We want to build our own six-axis robot arm for spot welding car bodies. Customers run three shifts and want a floor-standing machine that swings a heavy gun deep into the body. It has to carry 200 kg, with the load's centre 300 mm ahead of the tool face, and reach 2.80 m from its turning axis to the wrist centre. Their cell layouts are already drawn, so travel and speed are fixed. From the foot to the tool the axes travel ±170, −65/+85, −180/+70, ±300, ±120 and ±220 degrees, at 100, 90, 90, 170, 120 and 190 degrees a second. It should return to the same spot within 0.1 mm.

It bolts to existing floor plates: eight M24 on an 800 mm circle, in pairs 15° apart about the diagonals. The tool side is ISO 9409-1-160 with M12 threads. The gun needs three 35 mm² weld cores, a 13 mm signal cable and two 19 mm water hoses. They must travel with the arm and stay close to it, because loose hoses snag on the bodywork. There's weld spatter and coolant about, so motors, gears, wrist and electronics need IP67. Keep the arm under 1,500 kg; that's what the customers' lifting gear takes. If someone gets pinned, a colleague must be able to free each axis by hand with the drives dead.

We'll make 500 a year, and the arm should cost us no more than about €25,000 to build, without the controller, which we buy. We're a foundry with a machine shop. Our lathes take parts up to 500 mm long, and we can't grind gear teeth. Buy what others make better, but keep the list of different motors and gearboxes short.

---

**What 200 kg does to each joint**

The payload weighs 1,962 N. Its centre lies 300 mm ahead of the tool face, and I put that face 350 mm ahead of the wrist centre. Axes 4 and 5 therefore hold 1,962 × 0.65 = 1,275 N m, plus the wrist's own weight.

Links of 1,280 and 1,188.5 mm, with the forearm 200 mm above the elbow and the shoulder 320 mm ahead of the turning axis, give the reach with the lower arm at its 85° stop. Stretched out, the payload alone puts 1,962 × 3.12 m = 6,100 N m on axis 2. I estimate 407 kg beyond the elbow. Even if all of that hung at the elbow it would add 5,100 N m. The full moment is about 14,400 N m, an estimate to be tested.

**Holding up the lower arm**

A cycloidal reducer of a sensible size is rated at 7,000 N m, so axis 2 needs help. A counterweight 0.6 m behind the axis would need 8,900 / (9.81 × 0.6) = 1,500 kg, the whole mass limit. A gas cylinder is lighter, but its charge has to be watched.

I use three nested springs in a housing that swings on trunnions behind the shoulder. Their pull passes through axis 2 when the arm is upright, and grows from 21 to 48 kN as it leans to +85°. There the lever is 186 mm, so they take 8,900 N m and leave about 5,500 for the drive. The drive's worst pose is a lean of some 40°, where the springs pull less and leave it about 6,800. The price is shear stress that runs from 420 to 970 MPa, so the springs are 54SiCr6, peened and preset by a spring works. The outer one is 599 mm long when free: with 595 mm it would pull 250 N less, and leave the drive nearly 40 N m more in its worst pose, just past its rating.

**The chain of links**

A parallel link would keep the elbow drive down at the shoulder, but it passes its dead point within 180°, and axis 3 must travel 250°. So motor and reducer 3 sit at the elbow.

The lower arm hangs on one side of the frame, on the reducer's own main bearings. A fork would be stiffer, but needs a second bearing bored in line and a wider casting. The arm is a hollow box, 256 × 167 mm at mid-length with 12 mm walls. At about 10 kN m it sees under 20 MPa, so stiffness and casting set the wall.

Base, frame, arms and wrist are ductile iron, sand cast. Aluminium would be lighter, but has less than half the stiffness, and the mass limit doesn't force it. At 500 a year patterns and core boxes pay, where welded boxes would need long fixturing. Castings get draft, 3 mm of stock on cut faces and cored cable ways.

**Six drives from three motors**

Axes 1 to 3 share a 32 N m motor, axes 4 and 5 a 15 N m one, and axis 6 has a 6.4 N m one. That serves the cost and the short parts list; five gearboxes are bought, all different.

- Axis 1: a 5:1 gear pair and a hollow 40:1 reducer, rated 4,900 N m; the motor could give 32 × 200 = 6,400. Gravity doesn't load this axis, but its bearings take a tilting moment of some 17 kN m, which the supplier must confirm.
- Axis 2: 249:1. Lifting against 6,800 N m at 85% efficiency takes 32 N m, all the motor has.
- Axis 3: 231:1. It needs about 5,580 N m of the 6,000 rated.
- Axis 4: 99.6:1, rated 1,400 N m, which leaves 125 for the wrist's own weight.
- Axis 5: a 50:1 gearbox rated 550 N m, then 54/18 teeth: 1,650 N m.
- Axis 6: 129:1, rated 680 N m, enough for 200 kg some 345 mm off its axis.

At the asked speeds the motors turn at 3,333, 3,735, 3,465, 2,821, 3,000 and 4,085 rpm. Their limits are 4,000 for the first three, 3,200 for the next two and 4,500 for the last. The large motors give full torque only to 1,500 rpm.

**A forearm with a hole through it**

The weld leads must pass axis 4 near its centre, or ±300° winds them round the arm. A bought hollow reducer would do it at a price. Instead three spur stages turn a hollow spindle with an 82 mm bore at its tail, which passes the 46 mm bundle. Two preloaded taper roller bearings carry it.

Spindle and tube together are about 1,060 mm long, twice what the lathe takes. So the spindle is turned alone, 478 mm long, and the tube is a casting faced on the gantry router and bolted on. The gears are 16MnCr5, hobbed and case-hardened here, then sent to a gear works for grinding.

**Tilting the wrist**

Motor 5 lies along the forearm, so one stage must turn the corner. That stage is bought complete. A pinion, an idler and a wheel of module 4 lead to axis 5, where the teeth carry 1,650 / 0.108 = 15.3 kN. The idler's pin is eccentric by 0.2 mm, and turning it sets its mesh with the wheel. Motor and reducer 6 ride in the tilting body between the fork's cheeks.

**Leads, hoses and people**

Motor leads and a 54 mm conduit rise through a 90 mm sleeve in axis 1. The motor harness passes axes 2 and 3 in free loops. The conduit runs up outside the lower arm to connectors under the elbow, where the gun's part can be changed.

From there the leads go through the spindle into a 76 mm conduit. It leaves the tube by a slot, slides in a ball-joint clamp beside the wrist and enters a hollow tool flange. A conduit led past the flange would be simpler, but would swing wide as axis 6 turns. Between clamp and flange lie 900 mm, with 70 more to slide; I estimate a need of 875.

Every motor has a brake. Six buttons on the frame free them one by one, from a 24 V supply that a stop doesn't cut or from a rescue battery.

**Stops, assembly and service**

A 40 mm pin stops axis 1. The drive's peak puts 11,400 / 0.262 = 43.5 kN on it, about 80 mm up: 560 MPa. A crash bends the pin, and it is changed. Polyurethane blocks stop axes 2, 3 and 5.

Axis 1 is bolted up first, then the lower arm. Forearm and wrist are built on benches and joined on. The balancer is closed under a press. Two M12 jack screws hold its rod out while the eye is pinned, and again at service. The harness and then the conduits go in last, with the covers over them open, and pairs of 8 mm gauge holes set each joint's zero.

**Check against the brief**

- Payload: to be tested. Axis 2 has no thermal reserve in its worst pose. Before release its load must be worked out from weighed castings and the customers' cycle.
- Reach: met. Axis 2 stops at 85°, where the lengths give 320 + 1,275 + 1,205 = 2,800 mm. A forearm link of 1,182.5 mm would add up to 2,799 mm with the lower arm level, but reach only 2,794 at the stop, so the arm tube is 6 mm longer than that.
- Travel: met by the joints, with ±170, −65/+85, −180/+70, ±300, ±120 and ±220°; whether conduits and harness follow to both ends is to be tested. Axes 4 and 6 have no solid stop; only the controller keeps them from winding up the conduit, so a guard against a lost turn count must be added.
- Speed: to be tested. Ratios and motor speeds allow it, but lifting at 90°/s in axis 2's worst pose takes 6,800 × 1.57 / 0.85 = 12.6 kW from a 5 kW motor, which it can give briefly at most. Its maker's curve must show 32 N m at 3,735 rpm, or axis 2 needs a stronger motor.
- Return within 0.1 mm: to be tested. Play of 1.7 and 1.3 minutes of arc in the spur gears of axes 4 and 5 is up to 0.32 and 0.25 mm at the load's centre if the load reverses, so each spot must be approached from the same side.
- Mass: met, against 1,500 kg. It is specified at 1,285 kg; my tally of the pieces is 1,342 kg.
- Floor and tool faces: met, with eight 25 mm holes in pairs 15° apart on 800 mm, and eleven M12 threads on 160 mm.
- Gun supply: missed in one point. It fits and travels with the arm, but doesn't stay close to it: beside the tool flange the 76 mm conduit stands some 400 mm out from the forearm's axis, and whether it snags there is to be tested. It can't just be drawn in, since axes 5 and 6 need an estimated 875 of the 970 mm it can give. Another way past the wrist, which gives that length nearer to the arm, has to be worked out before release; the model doesn't have it. It bends to about 100 mm radius at rest, and its life is to be tested too.
- IP67: to be tested on gearboxes, motors, wrist and board bay. Base, lower arm and tube are open cable ways.
- Freeing a person: to be tested. A freed axis can drop, or rise under the springs' pull, so a way to hold it first has to be found, and the push it takes measured.
- Three shifts: not shown. The life of gears, bearings and springs is still to be calculated; a full stroke swings the springs' shear by 550 MPa.
- 500 a year: the processes suit it, but the machine hours aren't worked out yet.
- €25,000: not costed; suppliers' quotes and our own hours must settle it. Shared motors, our own iron, the one-sided arm and the spur train serve it.

design.py (build123d, millimetres) builds the pieces and their assembly, and ends with product, the parts list, where each made piece names the folder of its shop programs. Its other words: bodies: what moves as one, the first standing still; joins: how the copies of a body hold; joints: a tree, each at 0 in the pose drawn; loops: pins that close a linkage; couples: gears, screws, belts and cables; springs: their two ends; cables: drawn only; order: each copy with the way it comes from, and how far; show: about six seconds of the product at work; stands: false if it is held, hung or bolted down; mounted: what a wall, door or bench holds; yearly: how many are made in a year; spec: the ratings, loads, sizes and flows of such a product; drives: what moves each axis; tools: tool points with their payload; unit: two parts of one bought reducer or screw. Part 1 of 5:

FILE: design.py
"""Six-axis industrial robot, 200 kg at 2.80 m, with spring balancer, hollow tool flange and dress pack.

The arm points to -x and its left side is -y. A casting is modelled as it is poured, with its stock;
its seats, lands and holes are listed once, and both the model and the machines cut them from that list.
"""

import math
from bisect import bisect
from collections import defaultdict, namedtuple
from functools import cache
from itertools import accumulate

from build123d import *


# A bolt pattern: places, thread, thickness clamped, screw length, places of dowels, depth of counterbores
Bolts = namedtuple("Bolts", "spots size grip length dowels sunk", defaults=((), 0))
Gear = namedtuple("Gear", "module teeth start end thinned", defaults=(0.04,))  # thinned: its half of the mesh's backlash
Ring = namedtuple("Ring", "bore outside width")
Key = namedtuple("Key", "width height length seat")  # DIN 6885 A; seat: its depth in the shaft
Splines = namedtuple("Splines", "count minor major width")
Spring = namedtuple("Spring", "wire outside coils free seat hand")  # seat: the z of its step on the piston
Motor = namedtuple("Motor", "flange corner plate body length pilot shaft reach bolts key draw stator rotor windows tail")  # draw: the screw in its shaft's end; windows: their diameter and circle; tail: what stands under its cover
Reducer = namedtuple("Reducer", "outside flange body back front carrier face spigot case_bolts carrier_bolts motor motor_at")


def polar(radius, angle):
    return radius * math.cos(math.radians(angle)), radius * math.sin(math.radians(angle))


def circle_of(count, diameter, first=None):
    """Evenly spaced places; they straddle the x axis unless the first one's angle is given."""
    return tuple(polar(diameter / 2, (180 / count if first is None else first) + 360 * k / count) for k in range(count))


def grid_of(xs, ys):
    return tuple((x, y) for x in xs for y in ys)


def centres(a, b):
    return a.module * (a.teeth + b.teeth) / 2


# ---- Axes
SHOULDER_AHEAD, SHOULDER_HIGH = 320, 780
LOWER_ARM, ELBOW_RISE, UPPER_ARM, WRIST_TO_TOOL = 1280, 200, 1188.5, 350  # they reach 2,800 with axis 2 at +85
SHOULDER = Vector(-SHOULDER_AHEAD, 0, SHOULDER_HIGH)
ELBOW = SHOULDER + (0, 0, LOWER_ARM)
WRIST = ELBOW + (-UPPER_ARM, 0, ELBOW_RISE)

# ---- Fits and standards
STOCK, GROUND_STOCK = 3, 0.5  # on the cut and the ground faces of castings
PILOT_PLAY, ROUTED_PLAY, MOTOR_PRESS, LIGHT_PRESS, PRESS, HEAVY_PRESS = 0.06, 0.14, 0.012, 0.02, 0.04, 0.06  # on the diameter
CORD, GROOVE_DEEP, GROOVE_WIDE = 2.5, 2, 3.5  # O-rings, squeezed by a fifth
GASKET, GASKET_GAP, FOAM, FOAM_GAP = 0.5, 0.4, 6, 4  # flat seals, free and squeezed
LEAD_IN, SEAT_CONE, SEAL_CONE, CONE_ANGLE = 1, 2, 5, 25  # a chamfer, and the cones that lead a pressed ring and a seal's lip onto a shaft
SET_MESH, ECCENTRIC = 0.01, 0.2  # the thinning of teeth whose play is set at assembly, and the throw that sets the idler's
PITCH = {3: 0.5, 4: 0.7, 5: 0.8, 6: 1, 8: 1.25, 10: 1.5, 12: 1.75, 16: 2}
CLEARANCE = {3: 3.4, 4: 4.5, 5: 5.5, 6: 6.6, 8: 9, 10: 11, 12: 13.5, 16: 17.5}
HEAD = {3: 5.5, 4: 7, 5: 8.5, 6: 10, 8: 13, 10: 16, 12: 18, 16: 24}  # ISO 4762
SOCKET = {3: 2.5, 4: 3, 5: 4, 6: 5, 8: 6, 10: 8, 12: 10, 16: 14}
DOWEL_D, DOWEL_LONG, ZERO_PIN = 10, 24, 8
DOWEL_SLIDE, DOWEL_PLAY = 0.5, 0.03  # each way along its slot, and across it
HUB_PLAY = 0.04  # on the bore of a gear that slides onto a motor's k6 shaft by hand
WASHER, COVER_SPACER = Ring(6.4, 12, 1.6), Ring(5.3, 8, FOAM_GAP)  # ISO 7089, and a plain tube
EARTH_WASHER, TOOTHED_WASHER, EARTH_LUG, EARTH_LEAD = Ring(8.4, 16, 1.6), Ring(8.4, 15, 0.8), Ring(8.4, 14, 1.2), 8  # ISO 7089, DIN 6798 A, DIN 46234 and 16 mm2
PLUG_D, PLUG_PITCH, PLUG_LONG = 16, 1.5, 12  # oil plug DIN 908 M16 x 1.5
SMALL_PLUG = (10, 1, 8)  # oil plug DIN 906 M10 x 1
DAMPER_D, DAMPER_HIGH, DAMPER_STUD = 44, 18, 8

MAIN_MOTOR = Motor(180, 22, 18, 162, 190, 130, 28, 50, Bolts(circle_of(4, 210), 12, 18, 35), Key(8, 7, 36, 4), Bolts(((0, 0),), 10, 42, 60), 150, 108, (20, 68), 28)
WRIST_MOTOR = Motor(130, 22, 14, 118, 200, 95, 19, 36, Bolts(circle_of(4, 145), 8, 14, 25), None, None, 110, 82, (12, 52), 0)
TOOL_MOTOR = Motor(100, 14, 12, 90, 185, 80, 16, 35, Bolts(circle_of(4, 115), 6, 12, 20), None, Bolts(((0, 0),), 5, 28, 40), 82, 58, (8, 36), 0)
MOTOR_PILOT_HIGH, SHAFT_SHOULDER, SHAFT_FLAT, COUPLING_AT = 4, 8, 1.5, 22
SPLINES, SPLINE_PLAY = Splines(6, 16, 20, 4), 0.03  # ISO 14 6 x 16 x 20, a sliding fit, on the wrist motors' shafts
MOTOR_SEAL, MOTOR_SEAL_AT = (6.5, 5), 2  # height and width of the shaft seal, and the shoulder that it lies on
MOTOR_COVER_HIGH, MOTOR_COVER_WALL, MOTOR_GROOVES_SHORT = 35, 5, 76
RESOLVER_D, MOTOR_TAIL_WALL, ROTOR_WINDOWS = 52, 3, 8
PORT_D, PORT_PITCH, SOCKET_NUT, MOTOR_PLUG_END = 20, 1.5, 3, 52  # M20 x 1.5 takes a wrist motor's socket or a water coupling
FLAT_PLUG, FLAT_PLUGS_AT = (14, 10, 20), (7.5, -7.5)  # motor 6's plugs pass the holes of its leads

REDUCER_2 = Reducer(370, 30, 315, 28, 80, 270, 90, 150, Bolts(circle_of(16, 344), 12, 30, 50, [(172, 0)]),
                    Bolts(circle_of(12, 220), 16, 40, 65, [(110, 0)], STOCK), MAIN_MOTOR, 65)
REDUCER_3 = Reducer(348, 27, 300, 24, 68, 256, 80, 130, Bolts(circle_of(16, 324), 12, 27, 45, [(162, 0)]),
                    Bolts(circle_of(12, 186), 16, 30, 55, [(93, 0)], STOCK), MAIN_MOTOR, 62)
REDUCER_6 = Reducer(184, 18, 146, 20, 54, 122, 60, 40, Bolts(circle_of(12, 166), 8, 18, 30),
                    Bolts(circle_of(8, 68, 0)[1:], 10, 17, 35, [(34, 0)], 9), TOOL_MOTOR, 38)
CASE_PILOT, CARRIER_PILOT, PILOT_RING_AT, MOTOR_RECESS = 10, 5, -5, 13

# ---- Base
FOOT_CIRCLE, FOOT_HOLE, FOOT_SPREAD, FOOT_EDGE, FOOT_TOP, FOOT_PAD = 800, 25, 7.5, 43, 50, 14  # eight M24 floor screws
SKIRT_CORNER = (295, 88, 40)
NECK_R, NECK_TOP, BASE_WALL = 210, 272, 15
BASE_DECK = (168, 200)
TUNNEL_END, TUNNEL_HALF, TUNNEL_TOP, TUNNEL_MOUTH = 624, 135, 212, 310
BOX_FRONT, BOX_SIDE, BOX_FLOOR, BOX_TAB = 486, 222, 28, 40
SHEET, PLATE, SOCKET_PLATE = 2, 3, 5
STOP_PIN_AT, STOP_PIN_FOOT, STOP_PIN = 262, 262, (40, 70, 90)  # diameter, and length in the base and above it
STOP_LUG = [(333, 224, 280, 46), (356, 223, 280, 47), (366, 202, 280, 64), (396, 196, 280, 72)]  # on the frame; rows: z, radius from and to, thickness
STOP_BLOCK_AT, STOP_BLOCK_Z, STOP_BLOCK_ANGLES, STOP_BLOCK = 236, 236, (-97, -68), (76, 96, 45)
LID_BOLTS = Bolts(grid_of((330, 465, 600), (-123, 123)), 6, PLATE, 12)
PLATE_BOLTS = Bolts(grid_of((-112, 112), (50, 185)), 6, SOCKET_PLATE, 12)
TUNNEL_FLOOR, TUNNEL_CLAMP_AT = 26, (370, 4)
EARTHS_AT, PLATE_EARTH_AT, EARTH_BOLT = grid_of((450,), (48, 72, 96)), (76, 120), Bolts(((0, 0),), 8, EARTH_LUG.width + EARTH_WASHER.width, 12)
BOX_BOLTS = Bolts(((-22, 70), (-22, 170)), 6, SHEET, 12)
STOP_BLOCK_BOLTS = Bolts(((-19, 8), (19, 8)), 12, 32, 50, (), 13)
POWER_SOCKET_AT, POWER_SOCKET, POWER_SOCKET_BOLTS = (0, 158), (112, 35), Bolts(grid_of((-65, 65), (-16, 16)), 4, 5, 10)  # Han 24B cut-out
ROUND_SOCKETS_AT, ROUND_SOCKET, ROUND_SOCKET_BOLTS = ((64, 86), (-64, 86)), 36, Bolts(((-19, -19), (19, 19)), 4, 5, 10)
WELD_SOCKET_AT, WELD_SOCKET, WELD_SOCKET_BOLTS = (0, 86), 52, Bolts(grid_of((-26, 26), (-26, 26)), 4, 5, 10)
WATER_AT, HOSE_WINDOW = grid_of((-184,), (66, 108)), (496, 580, 48, 126)

# ---- Axis 1
FRAME_FOOT, FRAME_DECK, GEAR_ROOM_TOP, MOTOR_1_SEAT = 345, 420, 382, 428
REDUCER_1_BODY, REDUCER_1_CARRIER, REDUCER_1_SPIGOT, REDUCER_1_INPUT, CASE_1_FOOT = 340, 300, 160, 155, 242
DRAIN_HOSE, DRAIN_PORT, CASE_1_PLUG_AT = 12, 20, 294
CARRIER_1_BOLTS = Bolts(circle_of(12, 250), 16, BASE_DECK[1] - BASE_DECK[0], 55, [(125, 0)])
MOTOR_1_ANGLE, ZERO_1_ANGLE = -68, 105
CASE_1_BOLTS = Bolts(circle_of(12, 384, 15 - MOTOR_1_ANGLE), 16, 40, 65, [polar(192, 180 - MOTOR_1_ANGLE)], 29)
CENTRE_GEAR, PINION_1 = Gear(2.5, 105, 0, 24), Gear(2.5, 21, -2, 26)
PINION_1_BORE = MAIN_MOTOR.shaft + HUB_PLAY
GEAR_1_Z, CENTRE_GEAR_BORE, CENTRE_GEAR_BOLTS = 352, 116, Bolts(circle_of(6, 136), 8, 12, 25)
SLEEVE, SLEEVE_BOLTS, SEAL_1 = Ring(90, 100, 260), Bolts(circle_of(3, 132), 6, 5, 16), Ring(100, 120, 12)
SLEEVE_COLLAR, SLEEVE_PILOT, SLEEVE_RETAINER = (116, 4), (110, 24), Ring(94, 150, SLEEVE_BOLTS.grip)  # diameter, and where it ends

# ---- Frame; outlines run round circles (x, z, radius) or (x, y, radius)
COWL = [(-SHOULDER_AHEAD, SHOULDER_HIGH, 210), (-250, 503, 128), (-130, 436, 68), (-162, 620, 100)]
COWL_WALL, COWL_FLOOR, COWL_FALL = 20, 58, 37
COWL_RIM = [(-240, 86), (100, 142), (470, 335)]  # along the fall from axis 2, and out to the left
DECK_LOW = [(0, -20, 180), (160, 0, 44), (125, 105, 44), (70, 148, 44), (-90, 50, 102)]
DECK_HIGH = [(0, -12, 220), (236, -8, 52), (236, 340, 52), (150, 340, 52), (-135, 66, 120)]
CHIN = [(-20, [(-250, 500, 120), (-150, 465, 82)]), (70, [(-244, 486, 104), (-150, 452, 70)]), (132, [(-214, 456, 70), (-150, 434, 48)])]
CHIN_ROOM = [(-34, [(-258, 486, 80), (-150, 458, 52)]), (60, [(-246, 478, 72), (-150, 452, 46)]), (110, [(-222, 454, 46), (-156, 436, 28)])]
BAY = [(-345, -45), (-262, -129, 12), (-72, -238.7), (-72, -45)]
BAY_Z = (390, 632)
BOARD_FACE, BOARD_FACE_ANGLE = (-174, -179.8, 516), -120
BOARD_COVER, BOARD_OPENING = (176, 204), (136, 168)
BOARD_COVER_BOLTS = Bolts(grid_of((-78, 78), (-84, 0, 84)), 5, FOAM_GAP + PLATE, 16)
BOARD, BOARD_THICK, BOARD_HOLES, SPACER = (120, 156), 1.6, grid_of((-52, 52), (-70, 0, 70)), (10, 20)
BUTTONS, GUARD, GUARD_AT = grid_of((34,), range(-58, 43, 20)), (28, 146, 10), (34, -8)
SUPPLY_SOCKET, BRAKE_SOCKETS_X, LINK_SOCKET, RESOLVER_SOCKETS = (-20, 62), -36, (-20, -60), grid_of((32,), range(-50, 51, 20))
GUARD_BOLTS = Bolts(((0, -67), (0, 67), *grid_of((-9.5, 9.5), (-40, 0, 40))), 3, PLATE + GASKET_GAP, 8)  # from inside the bay into blind threads
BUTTON_BODY, BUTTON_PINS, SEALING_WASHER = (20, 8, 9), (-7.5, 0, 7.5), Ring(3.6, 7.5, 1)
CELL_AT, CELL_HOLES_APART = (-22, 58), 17
CHEEK = [(135, 405), (272, 405), (272, 770), (222, 770, 20)]
CHEEK_THICK, CHEEK_CLAMP_AT = 44, (244, 392, 692)
CHEEK_RIB = [(410, [(166, 348, 20), (8, 168, 16)]), (432, [(170, 348, 19), (12, 172, 15)]), (590, [(206, 351, 17), (198, 342, 14)])]  # rows: z and outline
MOTOR_1_CORNER = 28  # of its pad, round the screws' threads
AXIS_2_STOPS, DAMPER_2_AT, ARM_LUG_ANGLE = (-66, 86), (217, 34), 32
ZERO_2_AT, ZERO_2_THICK, FRAME_CLIP_AT = (226, 12), 26, (-55, 176)  # radius and lean of the calibration lug
FRAME_REST, FRAME_REST_HIGH = (60, 58, 10), 24  # it rests on a boss while it is machined, which is then cut down to a flat

# ---- Lower arm; rows: height over axis 2, inner and outer y, half width, fullness
LOWER_ARM_ROWS = [(-175, 94, 216, 175, (3.2, 4.5)), (40, 94, 230, 172, (3.2, 4.5)), (130, 96, 264, 158, (3.8, 5)), (230, 112, 296, 143, 5), (340, 137, 311, 132, 6),
                  (600, 140, 307, 128, 6), (920, 140, 300, 128, 6), (1110, 178, 296, 131, 5.5), (1240, 179, 288, 139, 5), (1420, 179, 286, 140, 5)]
LOWER_ARM_ROOM = [(95, 132, 232, 96, 4), (230, 134, 281, 126, 4.5), (340, 150, 298, 119, 6), (600, 152, 295, 116, 6), (920, 152, 288, 116, 6),
                  (1110, 196, 283, 116, 5), (1200, 212, 272, 80, 4)]
ARM_OVALS, ARM_OVAL = (588, 824), (106, 62)
ARM_CLAMPS, ARM_CLAMP_X, ARM_CLAMP_PAD = (574, 1030), -56, 312
PLATE_SEAT_AT, PLATE_SEAT, LUG_RIBS_AT = (-128, 236, 718), (40, 58), (-36, 36)
HUB_RECESS, HUB_BORE, HUB_CLIPS_AT = (256, 222), 80, (-68, 56)
ELBOW_CLIP_HIGH, ELBOW_CLIP_TURN, ELBOW_CLIP_TILT = 25, -15, 35  # the boss that leads the harness out of the upper hub
# Axis 3 stops with a buffer on the arm housing's lug square against an end of the lower arm's block, 216 from the axis. The drive's peak gives 57 kN:
# 22 MPa on the buffer and 50 in the lug; an overrun at full speed, 1.5 kJ, squeezes the buffer by half
AXIS_3_STOPS, STOP_3_AT, STOP_3_ANGLE = (71, -181), (216, 158), 32  # where it meets; radius and y of the buffers; half the block's angle
BUFFER, BUFFER_BOLTS = (70, 40, 45), Bolts(((-20, 0), (20, 0)), 6, 6, 16, (), 39)

# ---- Balancer
PIVOT, EYE_THROW = Vector(322, 170, 680), 190
CAN_BORE, CAN_OUTSIDE, CAN_BAND, CAN_REAR, CAN_FLOOR, CAN_NOSE = 252, 274, 356, -200, 262, 290
END_PLATE, END_PLATE_BOLTS, CAP_BOLTS = Ring(110, 322, 15), Bolts(circle_of(8, 290), 12, 15, 35), Bolts(circle_of(4, 150), 6, 6, 16, (), 1)
JACK_THREAD, JACKS_AT = 12, circle_of(2, 146, 0)  # in the end plate, under the cap
PISTON_BACK, PISTON_FACE, ROD_END, ROD_D, ROD_THREAD = -194, -170, -168, 60, (30, 2, 36)
PISTON_BOLTS = Bolts(circle_of(4, 34), 12, 13, 35, (), 13)
GUIDE_D, GUIDE_CORE, GUIDE_LONG, GUIDE_BOLTS, GUIDE_BUSH = 90, 78, 120, Bolts(circle_of(6, 112), 8, 14, 30), Ring(60, 65, 50)
# Together they pull 21 kN with the lower arm upright and 48 kN at +85, 31 mm short of solid. Their shear runs from 420 MPa to 750 at 60 degrees and 970 at the end,
# so they are 54SiCr6, hardened, ground at their ends, shot-peened and preset; the shop has no steps for that, and a spring works does it
OUTER_SPRING, MIDDLE_SPRING, INNER_SPRING = Spring(25, 244, 6, 599, -184, "right"), Spring(20, 186, 8, 585, -177, "left"), Spring(15, 138, 11.25, 595, PISTON_FACE, "right")
SPRING_FITTED, SPRING_PLAY, SPRING_GRADE = CAN_FLOOR - PISTON_FACE, 1, "54SiCr6, 1700 MPa"
ROD_WIPER = Ring(60, 70, 7)
EYE_OUTSIDE, EYE_WIDE, EYE_NECK, EYE_BEARING = 116, 50, 136, Ring(40, 80, 28)
EAR_R, EAR_GAP, EAR_FACE, EYE_SHOULDER, INNER_EAR_BORE = 52, 60, 236, 50, 38
EYE_JOURNAL, EYE_SHAFT_BOLTS = EYE_BEARING.bore - 0.03, Bolts(((0, -36), (0, 36)), 8, 8, 20)
TRUNNION_BOSS, TRUNNION_ROOT, TRUNNION_PRESS, TRUNNION_BUSH, TRUNNION_COLLAR = 156, 50, 0.08, Ring(45, 50, 40), 2
BRACKET_FOOT, BRACKET_BOLTS = 45, Bolts(((0, -64), (0, 64)), 16, 35, 60, (), STOCK)

# ---- Arm housing, about axis 3; rows: x, y from and to, z from and to, fullness
CASE_3_SEAT, HUB_3_R = 95, 176
BARREL_ROWS = [(-208, -113, 113, 87, 313, (2, 2)), (-160, -116, 116, 85, 330, (2.6, 2)), (-95, -100, 94, 103, 345, (3.5, 2.2)),
               (60, -100, 94, 103, 350, (3.5, 2.2)), (150, -112, 112, 90, 354, (3, 2))]
HOUSING_NOSE, MOTOR_4_SEAT, HANGER_SEAT, CASE_FRONT, CASE_FLOOR, CASE_FACE, COVER_FLOOR, HOUSING_TAIL = -205, 100, 112, 140, 165, 200, 253, 287
GEAR_CASE = [(0, 0, 136), (-60, 60, 125), (-195, 60, 85), (-188, -45, 92)]  # y, z about axis 4
GEAR_ROOM = [(0, 0, 126), (-60, 60, 101), (-195, 60, 61), (-186, -45, 69)]
GEAR_COVER_BOLTS = Bolts(((-60, 173), (-228, 125), (-268, 10), (-236, -110), (-70, -132), (78, -116), (80, 122)), 8, 72, 90, [(-150, 151), (-150, -127)], 9)
BRACKET_THICK, BRACKET_DROP, BRACKET_LEG, BRACKET_SHELF = 10, -233, (-272, -222, 128), (-300, -272, -160)
HANGER_BOLTS = Bolts(((-247, -112), (-247, -88)), 8, BRACKET_THICK, 20)
DRESS_PLUGS_AT, DRESS_PLUG, DRESS_PLUG_BOLTS = ((-105, -245), (-95, -187)), (112, 44, 104), Bolts(((-64, 0), (64, 0)), 6, 7, 16)
BRACKET_EARTH_AT = (20, -233)
TOP_CLAMP_AT = (-140, 350)

# ---- Axis 4; x about axis 3
MOTOR_4_Y, SECOND_SHAFT_ANGLE = -195, 193.5
PINION_4, FIRST_WHEEL = Gear(1.5, 17, 168, 186), Gear(1.5, 86, 169, 185)
FIRST_PINION, SECOND_WHEEL = Gear(2, 17, 185, 212), Gear(2, 72, 188, 211)
SECOND_PINION, WHEEL_4 = Gear(3, 17, 211, 250, SET_MESH), Gear(3, 79, 213, 249, SET_MESH)
FIRST_SEAT, SECOND_SEAT, WHEEL_4_SEAT, SPINDLE_BORE, SPINDLE_SHIM = 28, 32, 118, 90, Ring(118.2, 134, 2)
FIRST_KEY, SECOND_KEY = Key(8, 7, 14, 4), Key(10, 8, 20, 5)
PINION_BEARING, PINION_BEARINGS_AT, BEARING_RELIEF = Ring(30, 62, 16), (MOTOR_4_SEAT + MOTOR_PILOT_HIGH + 0.5, 137), (44, 2)
SHAFT_BEARING, FRONT_BEARING, REAR_BEARING = Ring(25, 52, 15), Ring(130, 180, 32), Ring(120, 165, 29)
FRONT_SEAL, REAR_SEAL = Ring(150, 180, 12), Ring(130, 160, 12)
SPINDLE_FACE, SPINDLE_END, SPINDLE_TAIL_BORE, WHEEL_4_WEB, CLAMP_RING_END = -241, 232, 82, 243, 286
SPINDLE_BELLY, CLAMP_RING_NECK = 100, REAR_SEAL.bore - 2 * GROOVE_WIDE
WHEEL_4_BOLTS = Bolts(circle_of(18, 100), 8, 45, 60)  # they hold 4,000 N m by friction, and the pressed hub 1,000 more

# ---- Upper-arm tube; z runs forward from the spindle
TUBE_D, TUBE_BELL, TUBE_FLANGES, TUBE_REAR_FLANGE = 172, 192, (224, 240), 24
TUBE_WALL, TUBE_WAIST, TUBE_WAIST_AT, TUBE_PILOTS = 11, 134, 321, (160, 190)  # the waist is a ring rib that holds it on the router
SPINDLE_BOLTS, WRIST_BOLTS = Bolts(circle_of(12, 196), 12, 18, 40, [(-98, 0)]), Bolts(circle_of(12, 218), 10, 18, 35, [(109, 0)])
TUBE_SLOT, TUBE_SLOT_AT, TUBE_SLOT_ANGLE = (236, 94), 172, 14
SLEEVE_PROFILE, SLEEVE_WALL, STRAP = [(89, 340), (89, 372, 8), (108, 394, 30), (123, 560)], 3, (341, 14)
SLEEVE_INSIDE = [(86, 340), (86, 373, 11), (105, 395, 27), (120, 560)]
SLEEVE_BOLT, SLEEVE_BOLT_AT = Bolts(((0, 0),), 6, SLEEVE_WALL, 12), 362

# ---- Wrist, about its centre
WRIST_REAR, FORK_HALF, CHEEK_FACE, THROAT, AXIS_5_STOP = 365, 96, 122, 112, 120
WRIST_ROWS = [(-114, -118, 124, -122, 122, 4.5), (70, -118, 124, -131, 138, 4.5), (180, -118, 124, -126, 149, 4), (290, -119, 122, -120, 143, 3.2), (368, -120, 120, -120, 120, 2)]
GEAR_SIDE, CABLE_SIDE = [(0, 0, 134), (268, 0, 94)], [(0, 0, 86), (268, 0, 58)]
GEAR_SIDE_DEEP, CABLE_SIDE_DEEP, SIDE_LAND = 56, 34, 17
GEAR_SIDE_BOLTS = Bolts((*(polar(125.5, a) for a in (100, 153, 207, 260)), (135, 107), (135, -107), (300, 79), (300, -79)), 6, 41, 50, (), 15)
CABLE_SIDE_BOLTS = Bolts(((-55, 55), (-55, -55), (135, 64), (135, -64), (317, 0)), 6, 22, 30, (), 12)
# At the rated 1,650 N m the teeth carry 15.3 kN: 1,190 MPa on the flanks and 290 at the root
WHEEL_5, IDLER, PINION_5 = Gear(4, 54, 124, 166, SET_MESH), Gear(4, 31, 124, 166, SET_MESH), Gear(4, 18, 123, 167, SET_MESH)
WRIST_BEARING, IDLER_BEARING, IDLER_SHIM = Ring(80, 110, 20), Ring(50, 72, 15), Ring(50, 57, 3)
WRIST_SEAL, WRIST_SHIM = Ring(80, 95, 5), Ring(80.2, 90, 1)
FRICTION_SHIM = Ring(36, 76, 0.2)  # with it the wheel's seven screws hold 5,700 N m
WHEEL_CAP = Ring(0, 180, 12)  # keeps the oil from those screws
HYPOID_BODY, HYPOID_FLANGE, HYPOID_BOLTS, HYPOID_RATIO = 110, (120, 18, 22), Bolts(circle_of(4, 134), 10, 11, 25, (), 11), 50  # bought: the shop cuts no hypoid teeth
HYPOID_SLIDE = 0.3  # its square flange (side, corner, thickness) is clocked by its pocket's flanks, and slides between them to set the pinion's mesh
MOTOR_5_SEAT, PINION_5_SHANK, PINION_5_KEY = 342, (45, 63), Key(14, 9, 50, 5.5)
TILT_BACK, TILT_FACE, TILT_R, TILT_SEAT, TILT_PILOT = -60, 140, 92, 90, 78
WHEEL_5_BOLTS, TRUNNION_BOLTS = Bolts(circle_of(8, 58, 0)[1:], 12, 42, 60, [(29, 0)]), Bolts(circle_of(6, 60), 8, 29, 40, (), 9)
IDLER_SHANK, IDLER_PIN_DEEP, IDLER_BOLT = 48, 50, Bolts(((0, 0),), 12, 82, 100, (), 13)
TILT_COVER, TILT_COVER_BOLTS, TILT_LEAD_HOLE, TILT_POCKET = Ring(118, 150, 26), Bolts(circle_of(4, 136, 0), 5, 6, 16), 32, (116, 104, 24)

# ---- Hollow flange: ISO 9409-1-160-11-M12
FLANGE_LONG, FLANGE_D, FLANGE_DISCS, TOOL_CIRCLE, TOOL_BORE = 150, 200, (26, 28), 160, 100
PASSAGE_D, PASSAGE_Z, PASSAGE_ANGLE, PASSAGE_MOUTH = 90, 74, 30, 55
OUTLET_FLAT = 58  # carries the fitting that holds the conduit's end
HOSE_BRACKET, HOSE_BRACKET_BOLTS, FLANGE_FLAT = (84, 50, 64, 18), Bolts(((-22, 0), (22, 0)), 6, 4, 12), 86  # its short leg passes the wrist's throat
INSERT_SCREW_AT = (-14, -41)  # the tip of the screw that pins the wear insert

# ---- Dress pack
UPPER_CONDUIT, LOWER_CONDUIT, WEAR_SLEEVE = 76, 54, 70
SLEEVE_STRAP_WIDE, SLEEVE_STRAP_THICK = 40, 6
WELD_CORE, TOOL_SIGNALS, WATER_HOSE, BUNDLE = 13, 13, 19, 46  # three cores of 35 mm2, a signal lead and two hoses lie in a ring
CONDUIT_END_Y, CONDUIT_END_BOLTS = -25, Bolts(((0, -58), (0, 58)), 6, 8, 16)
CLAMP_HIGH, CLAMP_BOLTS = 40, Bolts(((-46, 0), (46, 0)), 8, 10, 20)
BALL_CLAMP_AT, BALL_CLAMP_HIGH, BALL_CLAMP_ANGLE, BALL_CLAMP_BOLTS = (136, 24, 14), 54, 18, Bolts(((-68, -26), (68, -58)), 8, 8, 20)

# ---- Motor harness: its sleeve up to the arm housing and that of its branch to the wrist
HARNESS, BRANCH, CLIP_HIGH, CLIP_BOLT = 32, 25, 24, Bolts(((28, 0),), 6, 4, 12)
FLANK_CLIP_AT, FLANK_CLIP_TURN, TOP_CLIP_AT, BRANCH_CLIP_AT, TUBE_CLIP_AT = (-180, 118, 256), 45, 72, (-247, 24), (62, 0, 200)

X, Y, Z = Vector(1, 0, 0), Vector(0, 1, 0), Vector(0, 0, 1)


# ======== Sketches and features

def on(origin, normal, across=None):
    """A work plane; its x is the piece's X, or Y where it looks along X."""
    return Plane(origin, (Y if abs(normal.X) > 0.99 else X) if across is None else across, normal)


def flipped(plane):
    return Plane(plane.origin, plane.x_dir, -plane.z_dir)


def moved(plane, x=0, y=0, z=0, turn=0):
    along, across = polar(1, turn)
    return Plane(plane.from_local_coords((x, y, z)), plane.x_dir * along + plane.y_dir * across, plane.z_dir)


def within(outer, plane):
    """A plane of a piece, as it lies once the piece is placed."""
    return Plane(outer.location * plane.location)


def outline(corners):
    """A polygon through (x, y), or (x, y, radius) where the corner is rounded."""
    points, ends, edges = [Vector(c[0], c[1]) for c in corners], [], []
    for k, (corner, p) in enumerate(zip(corners, points)):
        a, b = (points[k - 1] - p).normalized(), (points[(k + 1) % len(points)] - p).normalized()
        if len(corner) > 2:
            half, r = math.acos(a.dot(b)) / 2, corner[2]
            ends.append((p + a * (r / math.tan(half)), p + (a + b).normalized() * (r / math.sin(half) - r), p + b * (r / math.tan(half))))
        else:
            ends.append((p,))
    for here, there in zip(ends, ends[1:] + ends[:1]):
        if len(here) > 1:
            edges.append(Edge.make_three_point_arc(*here))
        if (here[-1] - there[0]).length > 1e-6:
            edges.append(Edge.make_line(here[-1], there[0]))
    return Face(Wire(edges))


def oblong(x0, x1, y0, y1, radius=0):
    return outline([(x, y, radius) if radius else (x, y) for x, y in ((x0, y0), (x1, y0), (x1, y1), (x0, y1))])


def belt(circles, grow=0):
    """The outline that a belt takes round circles (x, y, radius), listed anticlockwise."""
    pairs = list(zip(circles, [*circles[1:], circles[0]]))
    leave = [math.degrees(math.atan2(b[1] - a[1], b[0] - a[0]) - math.acos((a[2] - b[2]) / math.dist(a[:2], b[:2]))) for a, b in pairs]
    rim = lambda c, angle: Vector(c[0], c[1]) + Vector(*polar(c[2] + grow, angle))
    edges = []
    for k, (a, b) in enumerate(pairs):
        wrap = (leave[k] - leave[k - 1]) % 360
        edges.append(Edge.make_three_point_arc(*(rim(a, leave[k - 1] + wrap * f) for f in (0, 0.5, 1))))
        edges.append(Edge.make_line(rim(a, leave[k]), rim(b, leave[k])))
    return Face(Wire(edges))


def square(wide, high, radius, x=0, y=0):
    """The corner circles of a rounded rectangle."""
    return [(x + i * (wide / 2 - radius), y + j * (high / 2 - radius), radius) for i, j in ((1, 1), (-1, 1), (-1, -1), (1, -1))]


def pad(sketch, start, end, plane=Plane.XY, mode=Mode.ADD):
    return extrude(plane.offset(start) * sketch, end - start, dir=plane.z_dir, mode=mode)


def turn(profile, plane=Plane.XY, mode=Mode.ADD):
    """Revolves (radius, z) or (radius, z, fillet) about the plane's normal."""
    return revolve(Plane(plane.origin, plane.x_dir, -plane.y_dir) * outline(profile), Axis(plane.origin, plane.z_dir), mode=mode)


def rod(d, start, end, plane=Plane.XY, mode=Mode.ADD, bore=0):
    return turn([(bore / 2, start), (d / 2, start), (d / 2, end), (bore / 2, end)], plane, mode)


def drafted(circles, levels, plane=Plane.XY, mode=Mode.ADD):
    """A belt outline carried through levels (z, growth)."""
    return loft([plane.offset(z) * belt(circles, grow) for z, grow in levels], ruled=True, mode=mode)


def stepped(steps, bore=0, edge=LEAD_IN):
    """The profile of a shaft from its first z through steps (diameter, z of its end), chamfered at both ends.
    A third number is the length of the cone that leads up onto that step from a thinner neighbour."""
    start, *rest = steps
    first, (last, end, *_) = rest[0][0], rest[-1]
    foot = lambda d, thinner, cone: max(d / 2 - cone * math.tan(math.radians(CONE_ANGLE)), thinner / 2)
    outside = [(first / 2 - edge, start), (first / 2, start + edge)]
    for (d, z, *cone), (following, _, *coming) in zip(rest, rest[1:]):
        if coming and following > d:
            outside += dict.fromkeys([(d / 2, z), (foot(following, d, *coming), z), (following / 2, z + coming[0])])
        elif cone and following < d:
            outside += dict.fromkeys([(d / 2, z - cone[0]), (foot(d, following, *cone), z), (following / 2, z)])
        elif following != d:
            outside += [(d / 2, z), (following / 2, z)]
    outside += [(last / 2, end - edge), (last / 2 - edge, end)]
    r = bore / 2
    return outside + ([(r + edge, end), (r, end - edge), (r, start + edge), (r + edge, start)] if bore else [(0, end), (0, start)])


def recessed(profile, d, depth):
    """A stepped, bored profile with a recess in its far end."""
    *outside, (_, end), (r, _), near, mouth = profile
    return [*outside, (d / 2 + 0.5, end), (d / 2, end - 0.5), (d / 2, end - depth), (r, end - depth), near, mouth]


def strip(path, thick):
    """The edge of a bent sheet: the metal lies left of the path, and the inside radius is one thickness."""
    points = [Vector(*p) for p in path]
    left = [Z.cross((b - a).normalized()) for a, b in zip(points, points[1:])]
    near, far = [path[0]], [tuple(points[0] + left[0] * thick)[:2]]
    for p, a, b in zip(points[1:], left, left[1:]):
        up, q = a.cross(b).Z > 0, p + (a + b) * (thick / (1 + a.dot(b)))
        near.append((p.X, p.Y, thick * (2 if up else 1)))
        far.append((q.X, q.Y, thick * (1 if up else 2)))
    return outline([*near, path[-1], tuple(points[-1] + left[-1] * thick)[:2], *far[::-1]])


def tip(gear):
    return gear.module * (gear.teeth + 2)


def cut_teeth(gear):
    """Cuts the gaps of a 20 degree involute spur gear, with a tooth on +x."""
    pitch, lean = gear.module * gear.teeth / 2, math.radians(20)
    base, root, top = pitch * math.cos(lean), pitch - 1.25 * gear.module, pitch + 1.2 * gear.module
    involute = lambda a: math.tan(a) - a
    half = lambda r: math.degrees((math.pi * gear.module / 2 - gear.thinned) / (2 * pitch) + involute(lean) - involute(math.acos(min(base / r, 1))))
    rounding = gear.module * (0.55 if gear.teeth < 25 else 0.45) * (base > root)  # as the hob rounds the roots of the smaller gears
    low, step = max(base, root + 1.05 * rounding), 360 / gear.teeth
    radii = [low + (top - low) * f for f in (0, 0.1, 0.3, 0.6, 1)]
    one, other = [polar(r, half(r)) for r in radii], [polar(r, step - half(r)) for r in radii]
    mouth = Edge.make_line(one[0], other[0])
    corners = [(*polar(root, angle), rounding) for angle in (half(low), step - half(low))]
    floor = outline([one[0], *corners, other[0]]).edges().sort_by_distance(mouth.center())[1:] if base > root else [mouth]
    flanks = [Edge.make_spline([Vector(*p) for p in flank]) for flank in (one, other)]
    tooth = [Edge.make_line(polar(top, -half(top)), one[-1]), flanks[0], *floor, flanks[1]]
    gaps = Face(Wire.make_circle(top + 1), [Wire([Rot(0, 0, k * step) * edge for k in range(gear.teeth) for edge in tooth])])
    pad(gaps, gear.start, gear.end, mode=Mode.SUBTRACT)


def keyway_top(bore, key):
    return bore / 2 + key.height - key.seat + 0.3


def cut_keyway(bore, key, start, end):
    pad(oblong(0, keyway_top(bore, key), -key.width / 2, key.width / 2), start, end, mode=Mode.SUBTRACT)


def key_outline(key):
    return [(way * (key.length - key.width) / 2, 0, key.width / 2) for way in (1, -1)]


# What is machined. Each plane lies in the finished face and looks out of it; "above" is the stock that may stand over it.
Seat = namedtuple("Seat", "name plane d depth above inner lead fit", defaults=(0, STOCK + 1, 0, 0, False))  # a round face, bore or spigot
Land = namedtuple("Land", "name plane circles depth above fit", defaults=(0, STOCK + 1, False))  # a flat or pocket inside a belt outline
Holes = namedtuple("Holes", "name plane spots d depth kind through pitch above", defaults=("drill", False, None, 0))  # drill, flat, tap, ream or bore


def drilled(holes):
    """Diameter and depth of the drill that goes before a tap or reamer."""
    if holes.kind == "tap":
        pitch = holes.pitch or PITCH[holes.d]
        return round(holes.d - pitch + 0.01, 1), holes.depth + 3 * pitch
    return (holes.d - (0.2 if holes.d <= 13 else 0.5), holes.depth + 1) if holes.kind in ("ream", "bore") else (holes.d, holes.depth)


def removed(cut):
    """The solids that one machined feature takes away."""
    spun = lambda profile: Solid.revolve(Plane.XZ * outline(profile), 360, Axis.Z)
    if isinstance(cut, Land):
        return [Solid.extrude(cut.plane.offset(-cut.depth) * belt(cut.circles), cut.plane.z_dir * (cut.depth + cut.above))]
    r = cut.d / 2
    if isinstance(cut, Seat):
        i, c = cut.inner / 2, cut.lead
        outer = [(r, -c), (r + c, 0), (r + c, cut.above)] if c and not i else [(r, cut.above)]
        inner = [(i - c, cut.above), (i - c, 0), (i, -c)] if c and i else [(i, cut.above)]
        return [cut.plane * spun([(i, -cut.depth), (r, -cut.depth), *outer, *inner])]
    core, deep = drilled(cut)
    point = 0 if cut.kind == "flat" or core > 25 else core / 2 / math.tan(math.radians(59))
    full = cut.depth if cut.kind == "tap" else deep
    pilot = dict.fromkeys([(r, -full), (core / 2, -full), (core / 2, -deep)])
    hole = spun([(0, cut.above), (r, cut.above), *pilot, (0, -deep - point)])
    return [moved(cut.plane, *spot) * hole for spot in cut.spots]


def machine(cuts):
    if cuts:
        add([solid for cut in cuts for solid in removed(cut)], mode=Mode.SUBTRACT, clean=False)


def machined(blank, cuts):
    with BuildPart() as piece:
        add(blank)
        machine(cuts)
    return piece.part


def tapped(name, bolts, plane, through=0, slotted=False):
    """Threads and dowel holes or slots in the piece under the joint face."""
    holes = [Holes(f"{name} threads", plane, bolts.spots, bolts.size, through or bolts.length - bolts.grip + 2 * PITCH[bolts.size], "tap", bool(through))]
    if slotted:
        return holes + dowel_slots(name, plane, bolts.dowels)
    return holes + [Holes(f"{name} dowel", plane, bolts.dowels, DOWEL_D, DOWEL_LONG / 2, "ream")] * bool(bolts.dowels)


def cleared(name, bolts, plane, slotted=False):
    """Screw holes, counterbores and dowel holes or slots in the piece over the joint face."""
    holes = [Holes(f"{name} screw holes", plane.offset(bolts.grip), bolts.spots, CLEARANCE[bolts.size], bolts.grip, through=True)]
    if bolts.sunk:
        holes.insert(0, Holes(f"{name} counterbores", plane.offset(bolts.grip + bolts.sunk), bolts.spots, HEAD[bolts.size] + (2 if bolts.size > 6 else 1), bolts.sunk, "flat", above=STOCK))
    under, spots = flipped(plane), [(x, -y) for x, y in bolts.dowels]
    if slotted:
        return holes + dowel_slots(name, under, spots)
    return holes + [Holes(f"{name} dowel", under, spots, DOWEL_D, DOWEL_LONG / 2 + 1, "ream")] * bool(bolts.dowels)


def dowel_slots(name, plane, spots):
    """Where a pilot or another dowel centres a piece, a dowel sets only its angle, and stands in a slot that points at that centre."""
    ends = [(way * DOWEL_SLIDE, 0, (DOWEL_D + DOWEL_PLAY) / 2) for way in (1, -1)]
    return [Land(f"{name} dowel slot", moved(plane, x, y, turn=math.degrees(math.atan2(y, x))), ends, DOWEL_LONG / 2 + 1, fit=True) for x, y in spots]


def bore(name, plane, d, depth):
    return Seat(name, plane, d, depth, lead=LEAD_IN, fit=True)


def oil_hole(plane, wall):
    return [Holes("oil plug face", plane.offset(2), [(0, 0)], 24, 2, "flat", above=STOCK), Holes("oil plug thread", plane, [(0, 0)], PLUG_D, wall, "tap", True, PLUG_PITCH, 2)]


def damper_hole(plane):
    return Holes("damper thread", plane, [(0, 0)], DAMPER_STUD, 15, "tap")


def zero_hole(plane, depth=10, through=False):
    """One of the two seats, a pair across each joint, whose gauge pins line up when the axis stands at zero."""
    return Holes("zero hole", plane, [(0, 0)], ZERO_PIN, depth, "ream", through, above=1)


def keyseat(d, key, z):
    return Land("keyseat", Plane((d / 2, 0, z), Z, X), key_outline(key), key.seat, 1)


def section(x, y0, y1, z0, z1, n, mid, slope):
    """The outline across X at x: y0 to y1 wide at height mid, z0 to z1 high; n is its fullness above and below, slope its draft."""
    y, half, edges = (y0 + y1) / 2, (y1 - y0) / 2, []
    for high, power in zip((z1 - mid, z0 - mid), n):
        lean = min(slope * abs(high), 0.6 * half)
        turns = [k * math.pi / 400 for k in range(401)]
        rise = [abs(math.sin(t)) ** (2 / power) if 0 < k < 400 else 0 for k, t in enumerate(turns)]
        fine = [Vector(x, y + (half - lean * r) * math.copysign(abs(math.cos(t)) ** (2 / power), math.cos(t)), mid + high * r) for t, r in zip(turns, rise)]
        run = [0, *accumulate((b - a).length for a, b in zip(fine, fine[1:]))]
        spots = [(bisect(run, s := run[-1] * k / 12) - 1, s) for k in range(1, 12)]
        points = [fine[0], *(fine[i] + (fine[i + 1] - fine[i]) * ((s - run[i]) / (run[i + 1] - run[i])) for i, s in spots), fine[-1]]
        ways = [Vector(0, -lean, way * high).normalized() * (run[-1] / 12) for way in (1, -1)]
        edges.append(Edge.make_spline(points, ways, parameters=list(range(13)), scale=False))
    return Wire(edges)


def barrel_end(row, depth):
    """Rows that close an end as a barrel about Y."""
    x, y0, y1, z0, z1, n, mid = row
    return [(x + depth * (1 - math.sqrt(1 - f * f)), y0, y1, mid + (z0 - mid) * f, mid + (z1 - mid) * f, n, mid) for f in (0.12, 0.2, 0.3, 0.4, 0.5, 0.6, 0.7, 0.8, 0.87, 0.93, 0.97, 0.99, 1)]


def even(rows):
    """Rows at even steps, on curves that pass through the given ones and never overshoot them."""
    flat = [(*r[:5], *(r[5] if isinstance(r[5], tuple) else (r[5], r[5])), r[6]) for r in rows]
    steps = [math.hypot(b[0] - a[0], max(abs(v - u) for u, v in zip(a[1:5], b[1:5]))) for a, b in zip(flat, flat[1:])]
    rates = [[(v - u) / h for u, v in zip(a, b)] for a, b, h in zip(flat, flat[1:], steps)]
    slopes = [rates[0], *([2 * p * q / (p + q) if p * q > 0 else 0 for p, q in zip(a, b)] for a, b in zip(rates, rates[1:])), rates[-1]]
    out, count = [], min(max(round(sum(steps) / 25), 14), 56)
    for i in range(count):
        s, k = i * sum(steps) / (count - 1), 0
        while k < len(steps) - 1 and s > steps[k]:
            s, k = s - steps[k], k + 1
        t, h = s / steps[k], steps[k]
        r = [(1 + 2 * t) * (1 - t) ** 2 * a + t * (1 - t) ** 2 * h * p + t * t * (3 - 2 * t) * b + t * t * (t - 1) * h * q for a, b, p, q in zip(flat[k], flat[k + 1], slopes[k], slopes[k + 1])]
        out.append((*r[:5], (r[5], r[6]), r[7]))
    return out


def flowing(rows, mid=0, start=0, end=0, plane=Plane.XY, draft=1.5):
    """A smooth solid along the plane's X through rows (x, y0, y1, z0, z1, fullness), parted at mid; start and end close it as barrels."""
    rows = [(*row, mid) for row in rows]
    rows = (barrel_end(rows[0], start) if start else rows[:1]) + rows[1:-1] + (barrel_end(rows[-1], -end)[::-1] if end else rows[-1:])
    return Solid.make_loft([plane * section(*row, math.tan(math.radians(draft))) for row in even(rows)])


def rim(builder, plane):
    """The edges that lie in a plane."""
    return [e for e in builder.edges() if all(abs(plane.to_local_coords(e @ t).Z) < 1e-3 for t in (0, 0.4, 1))]


def blend(builder, radius):
    """Fillets the corner where the last feature meets the rest."""
    fillet(builder.edges(Select.NEW), radius)


# ======== Base

DECK_1 = Plane.XY.offset(BASE_DECK[1])
DECK_1_UNDER = on((0, 0, BASE_DECK[0]), -Z)
LID_FACE = Plane.XY.offset(TUNNEL_TOP)
PLATE_FACE = on((TUNNEL_END, 0, 0), X)
BOX_FACE = on((BOX_FRONT, -TUNNEL_HALF - 6, 0), -Y)
STOP_PIN_FACE = Plane((-STOP_PIN_AT, 0, STOP_PIN_FOOT))
STOP_PIN_SCREW = on((-STOP_PIN_AT - 37, 0, STOP_PIN_FOOT - 20), -X)
STOP_BLOCK_FACES = [Plane((*polar(STOP_BLOCK_AT, a), STOP_BLOCK_Z), (*polar(1, a + 90), 0), (*polar(1, a), 0)) for a in STOP_BLOCK_ANGLES]
FEET = [moved(Plane.XY, turn=45 + 90 * k) for k in range(4)]
SKIRT = [(*tuple(foot.from_local_coords((SKIRT_CORNER[0], way * SKIRT_CORNER[1])))[:2], SKIRT_CORNER[2]) for foot in FEET for way in (-1, 1)]
FLOOR_HOLES = [spot for way in (-1, 1) for spot in circle_of(4, FOOT_CIRCLE, 45 + way * FOOT_SPREAD)]
DRAIN = Plane((*polar(NECK_R + 1, 200), 232), Z, (*polar(1, 200), 0))
EARTH_FACES = [Plane((*at, TUNNEL_FLOOR)) for at in EARTHS_AT]
TUNNEL_CLAMP_FACE = Plane((*TUNNEL_CLAMP_AT, TUNNEL_FLOOR), Y, Z)
ZERO_1 = Plane((*polar(NECK_R, ZERO_1_ANGLE), 0), Z, (*polar(1, ZERO_1_ANGLE), 0))


@cache
def base_outside():
    toe, spread = polar(FOOT_CIRCLE / 2, FOOT_SPREAD)
    with BuildPart() as foot:
        drafted([(toe, -spread, FOOT_EDGE), (toe, spread, FOOT_EDGE), (280, 82, 30), (280, -82, 30)], [(FOOT_PAD, 0), (FOOT_TOP + 2, -2)])
        fillet(rim(foot, Plane.XY.offset(FOOT_TOP + 2)), 8)
        for side in (-86, 86):  # gussets
            loft([Plane.XY.offset(z) * belt([(reach, side, r), (300, side, r)]) for z, reach, r in ((FOOT_TOP - 6, 372, 10), (108, 324, 7))])
        drafted([(toe - 8, -spread, 30), (toe - 8, spread, 30)], [(-STOCK, -1), (FOOT_PAD, 0)])
    with BuildPart() as base:
        drafted(SKIRT, [(FOOT_PAD, 0), (NECK_TOP, -10)])
        turn([(0, 0), (380, 0), (380, 100), (NECK_R + 2, 192, 30), (NECK_R, NECK_TOP), (0, NECK_TOP)], mode=Mode.INTERSECT)
        blend(base, 12)
        middle, long = (TUNNEL_END + 152) / 2, TUNNEL_END - 148
        drafted(square(long, 2 * TUNNEL_HALF, 10, middle), [(FOOT_PAD, 4), (TUNNEL_TOP + STOCK, 0)])  # cable tunnel
        pad(oblong(-200, 200, 0, 300), 0, 10, PLATE_FACE, Mode.SUBTRACT)
        pad(oblong(-BOX_TAB - 2, -2, 40, 195, 6), -12, 0, BOX_FACE)
        add([place * foot.part for place in FEET])
        drafted([(-STOP_PIN_AT, 0, 36), (-190, 0, 46)], [(120, 5), (STOP_PIN_FOOT + STOCK, 0)])
        drafted([(*polar(226, 130), 26), (*polar(180, 130), 34)], [(140, 5), (226, 0)])  # a blank boss
        for face in STOP_BLOCK_FACES:
            pad(oblong(-40, 40, -75, 32, 6), -40, 0, face)
    return base.part

@cache
def base_inside():
    with BuildPart() as room:
        drafted(SKIRT, [(-10, -BASE_WALL + 1), (NECK_TOP, -BASE_WALL - 10)])
        turn([(0, -10), (380, -10), (380, 82), (228, BASE_DECK[0] - STOCK, 30), (0, BASE_DECK[0] - STOCK)], mode=Mode.INTERSECT)
        back, half = TUNNEL_END - 20, TUNNEL_HALF - 22
        side = [(180, TUNNEL_FLOOR), (back, TUNNEL_FLOOR, 8), (back, TUNNEL_TOP + 10), (TUNNEL_MOUTH, TUNNEL_TOP + 10), (TUNNEL_MOUTH, 196), (240, 196, 20), (215, 150), (180, 150)]
        pad(outline(side), -half, half, Plane.XZ)
        pad(oblong(330, back - 10, 34, 188, 10), -half - 10, half + 10, Plane.XZ)
        pad(oblong(-92, 92, 52, 184, 12), -30, 10, PLATE_FACE)
        pad(oblong(*HOSE_WINDOW, 20), half, TUNNEL_HALF + 15, Plane.XZ)
        turn([(0, 150), (52, 150), (52, BASE_DECK[1] + STOCK), (152, BASE_DECK[1] + STOCK), (156, 192), (182, 192, 8), (186, NECK_TOP + 10), (0, NECK_TOP + 10)])
    return room.part


BASE_CUTS = [
    *(Land("foot", flipped(foot), [(388, -54, 36), (388, 54, 36)]) for foot in FEET),
    Seat("deck underside", DECK_1_UNDER, 284),
    Seat("reducer seat", DECK_1, 312),
    bore("reducer pilot", DECK_1, REDUCER_1_SPIGOT, CARRIER_PILOT + 1),
    Seat("sleeve collar seat", DECK_1_UNDER, SLEEVE_COLLAR[0] + 1, SLEEVE_COLLAR[1], lead=LEAD_IN),
    Seat("sleeve pilot", DECK_1.offset(-CARRIER_PILOT - 1), SLEEVE_PILOT[0], SLEEVE_PILOT[1], fit=True),
    Seat("stop pin boss", STOP_PIN_FACE, 78),
    Land("lid face", LID_FACE, square(366, 284, 10, 449)),
    Holes("floor screw faces", Plane.XY.offset(FOOT_TOP + 2), FLOOR_HOLES, 48, 2, "flat", above=1),
    Holes("floor screw holes", Plane.XY.offset(FOOT_TOP), FLOOR_HOLES, FOOT_HOLE, FOOT_TOP, through=True),
    Holes("guide holes", Plane.XY.offset(FOOT_TOP + 2), circle_of(4, FOOT_CIRCLE), 25, FOOT_TOP + 2, "ream", True),
    Holes("stop pin hole", STOP_PIN_FACE, [(0, 0)], STOP_PIN[0], STOP_PIN[1] + 1, "flat"),
    *cleared("reducer", CARRIER_1_BOLTS, flipped(DECK_1), slotted=True),
    *tapped("sleeve", SLEEVE_BOLTS, DECK_1_UNDER),
    *tapped("lid", LID_BOLTS, LID_FACE),
    *tapped("connector plate", PLATE_BOLTS, PLATE_FACE),
    *tapped("junction box", BOX_BOLTS, BOX_FACE, 19),
    *(hole for face in STOP_BLOCK_FACES for hole in tapped("stop block", STOP_BLOCK_BOLTS, face)),
    Holes("stop pin screw", STOP_PIN_SCREW, [(0, 0)], 8, 21, "tap", True, above=2),
    Holes("drain hose hole", DRAIN, [(0, 0)], DRAIN_HOSE + 2, 30, through=True, above=2),
    *(hole for face in EARTH_FACES for hole in tapped("earth", EARTH_BOLT, face, TUNNEL_FLOOR - FOOT_PAD)),
    *tapped("conduit clamp", CLAMP_BOLTS, TUNNEL_CLAMP_FACE, TUNNEL_FLOOR - FOOT_PAD),
    zero_hole(moved(ZERO_1, NECK_TOP - 16)),
]


def make_base():
    return machined(base_outside() - base_inside(), BASE_CUTS)


def make_base_lid():
    with BuildPart() as lid:
        end, side = TUNNEL_END + SOCKET_PLATE, TUNNEL_HALF + 5
        pad(outline([(275, -side, 8), (BOX_FRONT - 8, -side, 6), (BOX_FRONT - 8, -BOX_SIDE - 10, 8), (end, -BOX_SIDE - 10, 8), (end, side, 8), (275, side, 8)]), 0, PLATE)
        machine(cleared("lid", LID_BOLTS, Plane.XY))
    return lid.part


PLATE_OUTSIDE = Plane.XY.offset(SOCKET_PLATE)
PLATE_SOCKETS = [("Power socket", POWER_SOCKET_AT, POWER_SOCKET_BOLTS), ("Signal socket", ROUND_SOCKETS_AT[0], ROUND_SOCKET_BOLTS),
                 ("Weld socket", WELD_SOCKET_AT, WELD_SOCKET_BOLTS), ("Process socket", ROUND_SOCKETS_AT[1], ROUND_SOCKET_BOLTS)]
SOCKET_THREADS = [*(hole for name, at, bolts in PLATE_SOCKETS for hole in tapped(name.lower(), bolts, moved(PLATE_OUTSIDE, *at), SOCKET_PLATE)),
                  *tapped("earth", EARTH_BOLT, moved(PLATE_OUTSIDE, *PLATE_EARTH_AT), SOCKET_PLATE),
                  Holes("water coupling threads", PLATE_OUTSIDE, WATER_AT, PORT_D, SOCKET_PLATE, "tap", True, PORT_PITCH)]


def connector_plate_blank():
    with BuildPart() as plate:
        pad(oblong(-BOX_SIDE, TUNNEL_HALF, BOX_FLOOR, TUNNEL_TOP - 1, 5), 0, SOCKET_PLATE)
        pad(belt(square(*POWER_SOCKET, 3, *POWER_SOCKET_AT)), 0, SOCKET_PLATE, mode=Mode.SUBTRACT)
        with Locations(*ROUND_SOCKETS_AT):
            Hole(ROUND_SOCKET / 2)
        with Locations(WELD_SOCKET_AT):
            Hole(WELD_SOCKET / 2)
        machine(cleared("plate", PLATE_BOLTS, Plane.XY))
    return plate.part


def make_connector_plate():
    return machined(connector_plate_blank(), SOCKET_THREADS)


BOX_DEEP = BOX_SIDE + BOX_FACE.origin.Y - SHEET
JUNCTION_BOX_PATH = [(-BOX_TAB, 0), (0, 0), (0, BOX_DEEP), (TUNNEL_END - BOX_FRONT - 1, BOX_DEEP)]


def make_junction_box():
    # two walls of the box behind the water couplings, under the lid; it is open below, so that a leak runs out clear of the sockets
    with BuildPart() as box:
        pad(strip(JUNCTION_BOX_PATH, SHEET), 1 - TUNNEL_TOP, -BOX_FLOOR, Plane.XZ)
        machine(cleared("box", BOX_BOLTS, Plane.XY))
    return box.part


STOP_PIN_PROFILE = stepped([-STOP_PIN[1], (STOP_PIN[0] - ROUTED_PLAY, STOP_PIN[2])], edge=2)  # it bears the drive's peak at 560 MPa; a crash bends it, and it is changed


def make_stop_pin():
    with BuildPart() as pin:
        turn(STOP_PIN_PROFILE)
    return pin.part


def stop_block_outline():
    x, y = STOP_BLOCK[0] / 2, STOP_BLOCK[1] / 2
    return outline([(x, y, 8), (-x, y, 8), (-x, -y, 8), (-12, -y, 8), (-12, -18, 11), (12, -18, 11), (12, -y, 8), (x, -y, 8)])


STOP_BLOCK_CUTS = cleared("block", STOP_BLOCK_BOLTS, Plane.XY)


def make_stop_block():
    # a spare stop for axis 1, parked on the base; the places where it would narrow the range are left off
    with BuildPart() as block:
        pad(stop_block_outline(), 0, STOP_BLOCK[2])
        machine(STOP_BLOCK_CUTS)
    return block.part


# ======== Frame

FRAME_UNDER = on((0, 0, FRAME_FOOT), -Z)
MOTOR_1_FACE = moved(Plane.XY, *polar(centres(CENTRE_GEAR, PINION_1), MOTOR_1_ANGLE), MOTOR_1_SEAT, MOTOR_1_ANGLE)
CASE_2_FACE = on(SHOULDER, Y)
MOTOR_2_FACE = on(SHOULDER - Y * REDUCER_2.motor_at, -Y, -Z)
BOARD_PLANE = Plane(BOARD_FACE, (*polar(1, BOARD_FACE_ANGLE + 90), 0), (*polar(1, BOARD_FACE_ANGLE), 0)).offset(4)
BRACKET_Y = TRUNNION_BOSS + TRUNNION_COLLAR + TRUNNION_BUSH.width / 2
BRACKET_FACES = [on(PIVOT + (-BRACKET_FOOT, way * BRACKET_Y, 0), X) for way in (-1, 1)]
FRAME_PLUGS = [*((on(SHOULDER + (x, 2 - COWL_FLOOR, z), -Y), 24) for x, z in ((-112, 66), (-56, -126))), (Plane((-10, 108, FRAME_DECK - 2)), 37)]
CHEEK_CLAMP_FACE = on(CHEEK_CLAMP_AT, Y, Z)
BAY_ENTRY, BAY_ENTRY_D = on((-122, 0, 578), Y), 56
FRAME_CLIP_FACE = Plane((*FRAME_CLIP_AT, FRAME_DECK))


def leaning(angle):
    """A plane on axis 2 whose x leans forward from upright by this angle, and whose y points on forward."""
    up, ahead = polar(1, angle)
    return Plane((0, 0, 0), (-ahead, 0, up), -Y)


ZERO_2 = moved(leaning(ZERO_2_AT[1]), ZERO_2_AT[0])
ZERO_2_LUG = within(Plane(SHOULDER), ZERO_2).offset(ZERO_2_THICK + 8)
FRAME_REST_FACE = moved(Plane(SHOULDER), 12, -44, COWL[0][2] + 0.5)


@cache
def frame_outside():
    fall = Vector(polar(1, COWL_FALL)[0], 0, -polar(1, COWL_FALL)[1])
    with BuildPart() as cowl:
        drafted(COWL, [(-STOCK, 0), (340, -8)], Plane.XZ)
        fillet(rim(cowl, Plane.XZ.offset(-STOCK)), 12)
        with BuildPart(mode=Mode.SUBTRACT) as dish:
            drafted(COWL, [(COWL_FLOOR, -COWL_WALL - 10), (340, -COWL_WALL - 3)], Plane.XZ)
            fillet(rim(dish, Plane.XZ.offset(COWL_FLOOR)), 16)
        with BuildSketch(Plane(SHOULDER, fall, Y.cross(fall))):
            with BuildLine():
                ThreePointArc(*COWL_RIM)
                Polyline(COWL_RIM[2], (COWL_RIM[2][0], 400), (COWL_RIM[0][0], 400), COWL_RIM[0])
            make_face()
        extrude(amount=400, both=True, mode=Mode.SUBTRACT)
        blend(cowl, 7)
    with BuildPart() as deck:
        loft([Plane.XY.offset(z) * belt(circles, grow) for z, circles, grow in ((FRAME_FOOT + 10, DECK_LOW, 0), (392, DECK_HIGH, 0), (FRAME_DECK, DECK_HIGH, 0))], ruled=True)
        fillet(rim(deck, Plane.XY.offset(FRAME_DECK)), 8)
    with BuildPart() as chin:
        loft([Plane.XZ.offset(-y) * belt(circles) for y, circles in CHIN])
        fillet(rim(chin, Plane.XZ.offset(-CHIN[-1][0])), 20)
        r, swing = REDUCER_2.outside / 2 + 8, EYE_THROW + EAR_R + 10
        turn([(0, -30), (r, -30), (r, 55), (swing, 92, 20), (swing, 200), (0, 200)], CASE_2_FACE, Mode.SUBTRACT)
    with BuildPart() as frame:
        turn([(0, FRAME_FOOT - STOCK), (NECK_R + 1, FRAME_FOOT - STOCK), (NECK_R + 4, 385), (0, 385)])
        add([deck.part, cowl.part, chin.part])
        with BuildPart() as bay:  # holds the boards
            pad(outline(BAY), *BAY_Z)
            fillet(rim(bay, Plane.XY.offset(BAY_Z[1])), 8)
            drafted(COWL, [(0, -12), (340, -16)], Plane.XZ, Mode.INTERSECT)
        pad(belt(square(*BOARD_COVER, 12)), -12, 0, BOARD_PLANE)
        drafted(square(MAIN_MOTOR.flange, MAIN_MOTOR.flange, MOTOR_1_CORNER), [(-66, -24), (-32, 4), (STOCK, 2)], MOTOR_1_FACE)
        # meets the stop pin, and has 130 MPa when that bends
        loft([Plane.XY.offset(z) * oblong(inner, outer, -thick / 2, thick / 2, thick / 6) for z, inner, outer, thick in STOP_LUG], ruled=True)
        pad(belt([(0, 0, 11), (-24, 0, 11)]), -ZERO_2_THICK, 0, ZERO_2_LUG)  # a gauge pin passes through it into the lower arm
        for face in BRACKET_FACES:  # cheeks that carry the balancer
            with BuildPart() as cheek:
                pad(outline(CHEEK), -CHEEK_THICK / 2, CHEEK_THICK / 2, Plane.XZ.offset(-face.origin.Y))
                fillet([e for e in cheek.edges().filter_by(Plane.XZ) if e.center().Z > FRAME_DECK], 6)
            pad(oblong(-19, 19, -86, 84, 6), -15, GROUND_STOCK, face)
        loft([Plane.XY.offset(z) * belt(circles) for z, circles in CHEEK_RIB], ruled=True)  # props the right cheek on the ring over reducer 1
        for spot in CLAMP_BOLTS.spots:  # bosses for the conduit's clamp
            turn([(0, -30), (17, -30), (14, 0), (0, 0)], moved(CHEEK_CLAMP_FACE, *spot))
        for stop, way in zip(AXIS_2_STOPS, (-1, 1)):  # lugs that the lower arm's dampers meet
            lug = leaning(stop + way * ARM_LUG_ANGLE)
            lug = moved(Plane(SHOULDER, lug.x_dir, lug.z_dir), y=way * DAMPER_HIGH)
            loft([lug.offset(z) * outline([(inner, 0), (outer, 0), (outer, way * 16, 6), (inner, way * long)])
                  for z, inner, outer, long in ((-52, 192, 238, 70), (-4, 190, 238, 110), (54, 172, 198, 70))], ruled=True)
    return frame.part
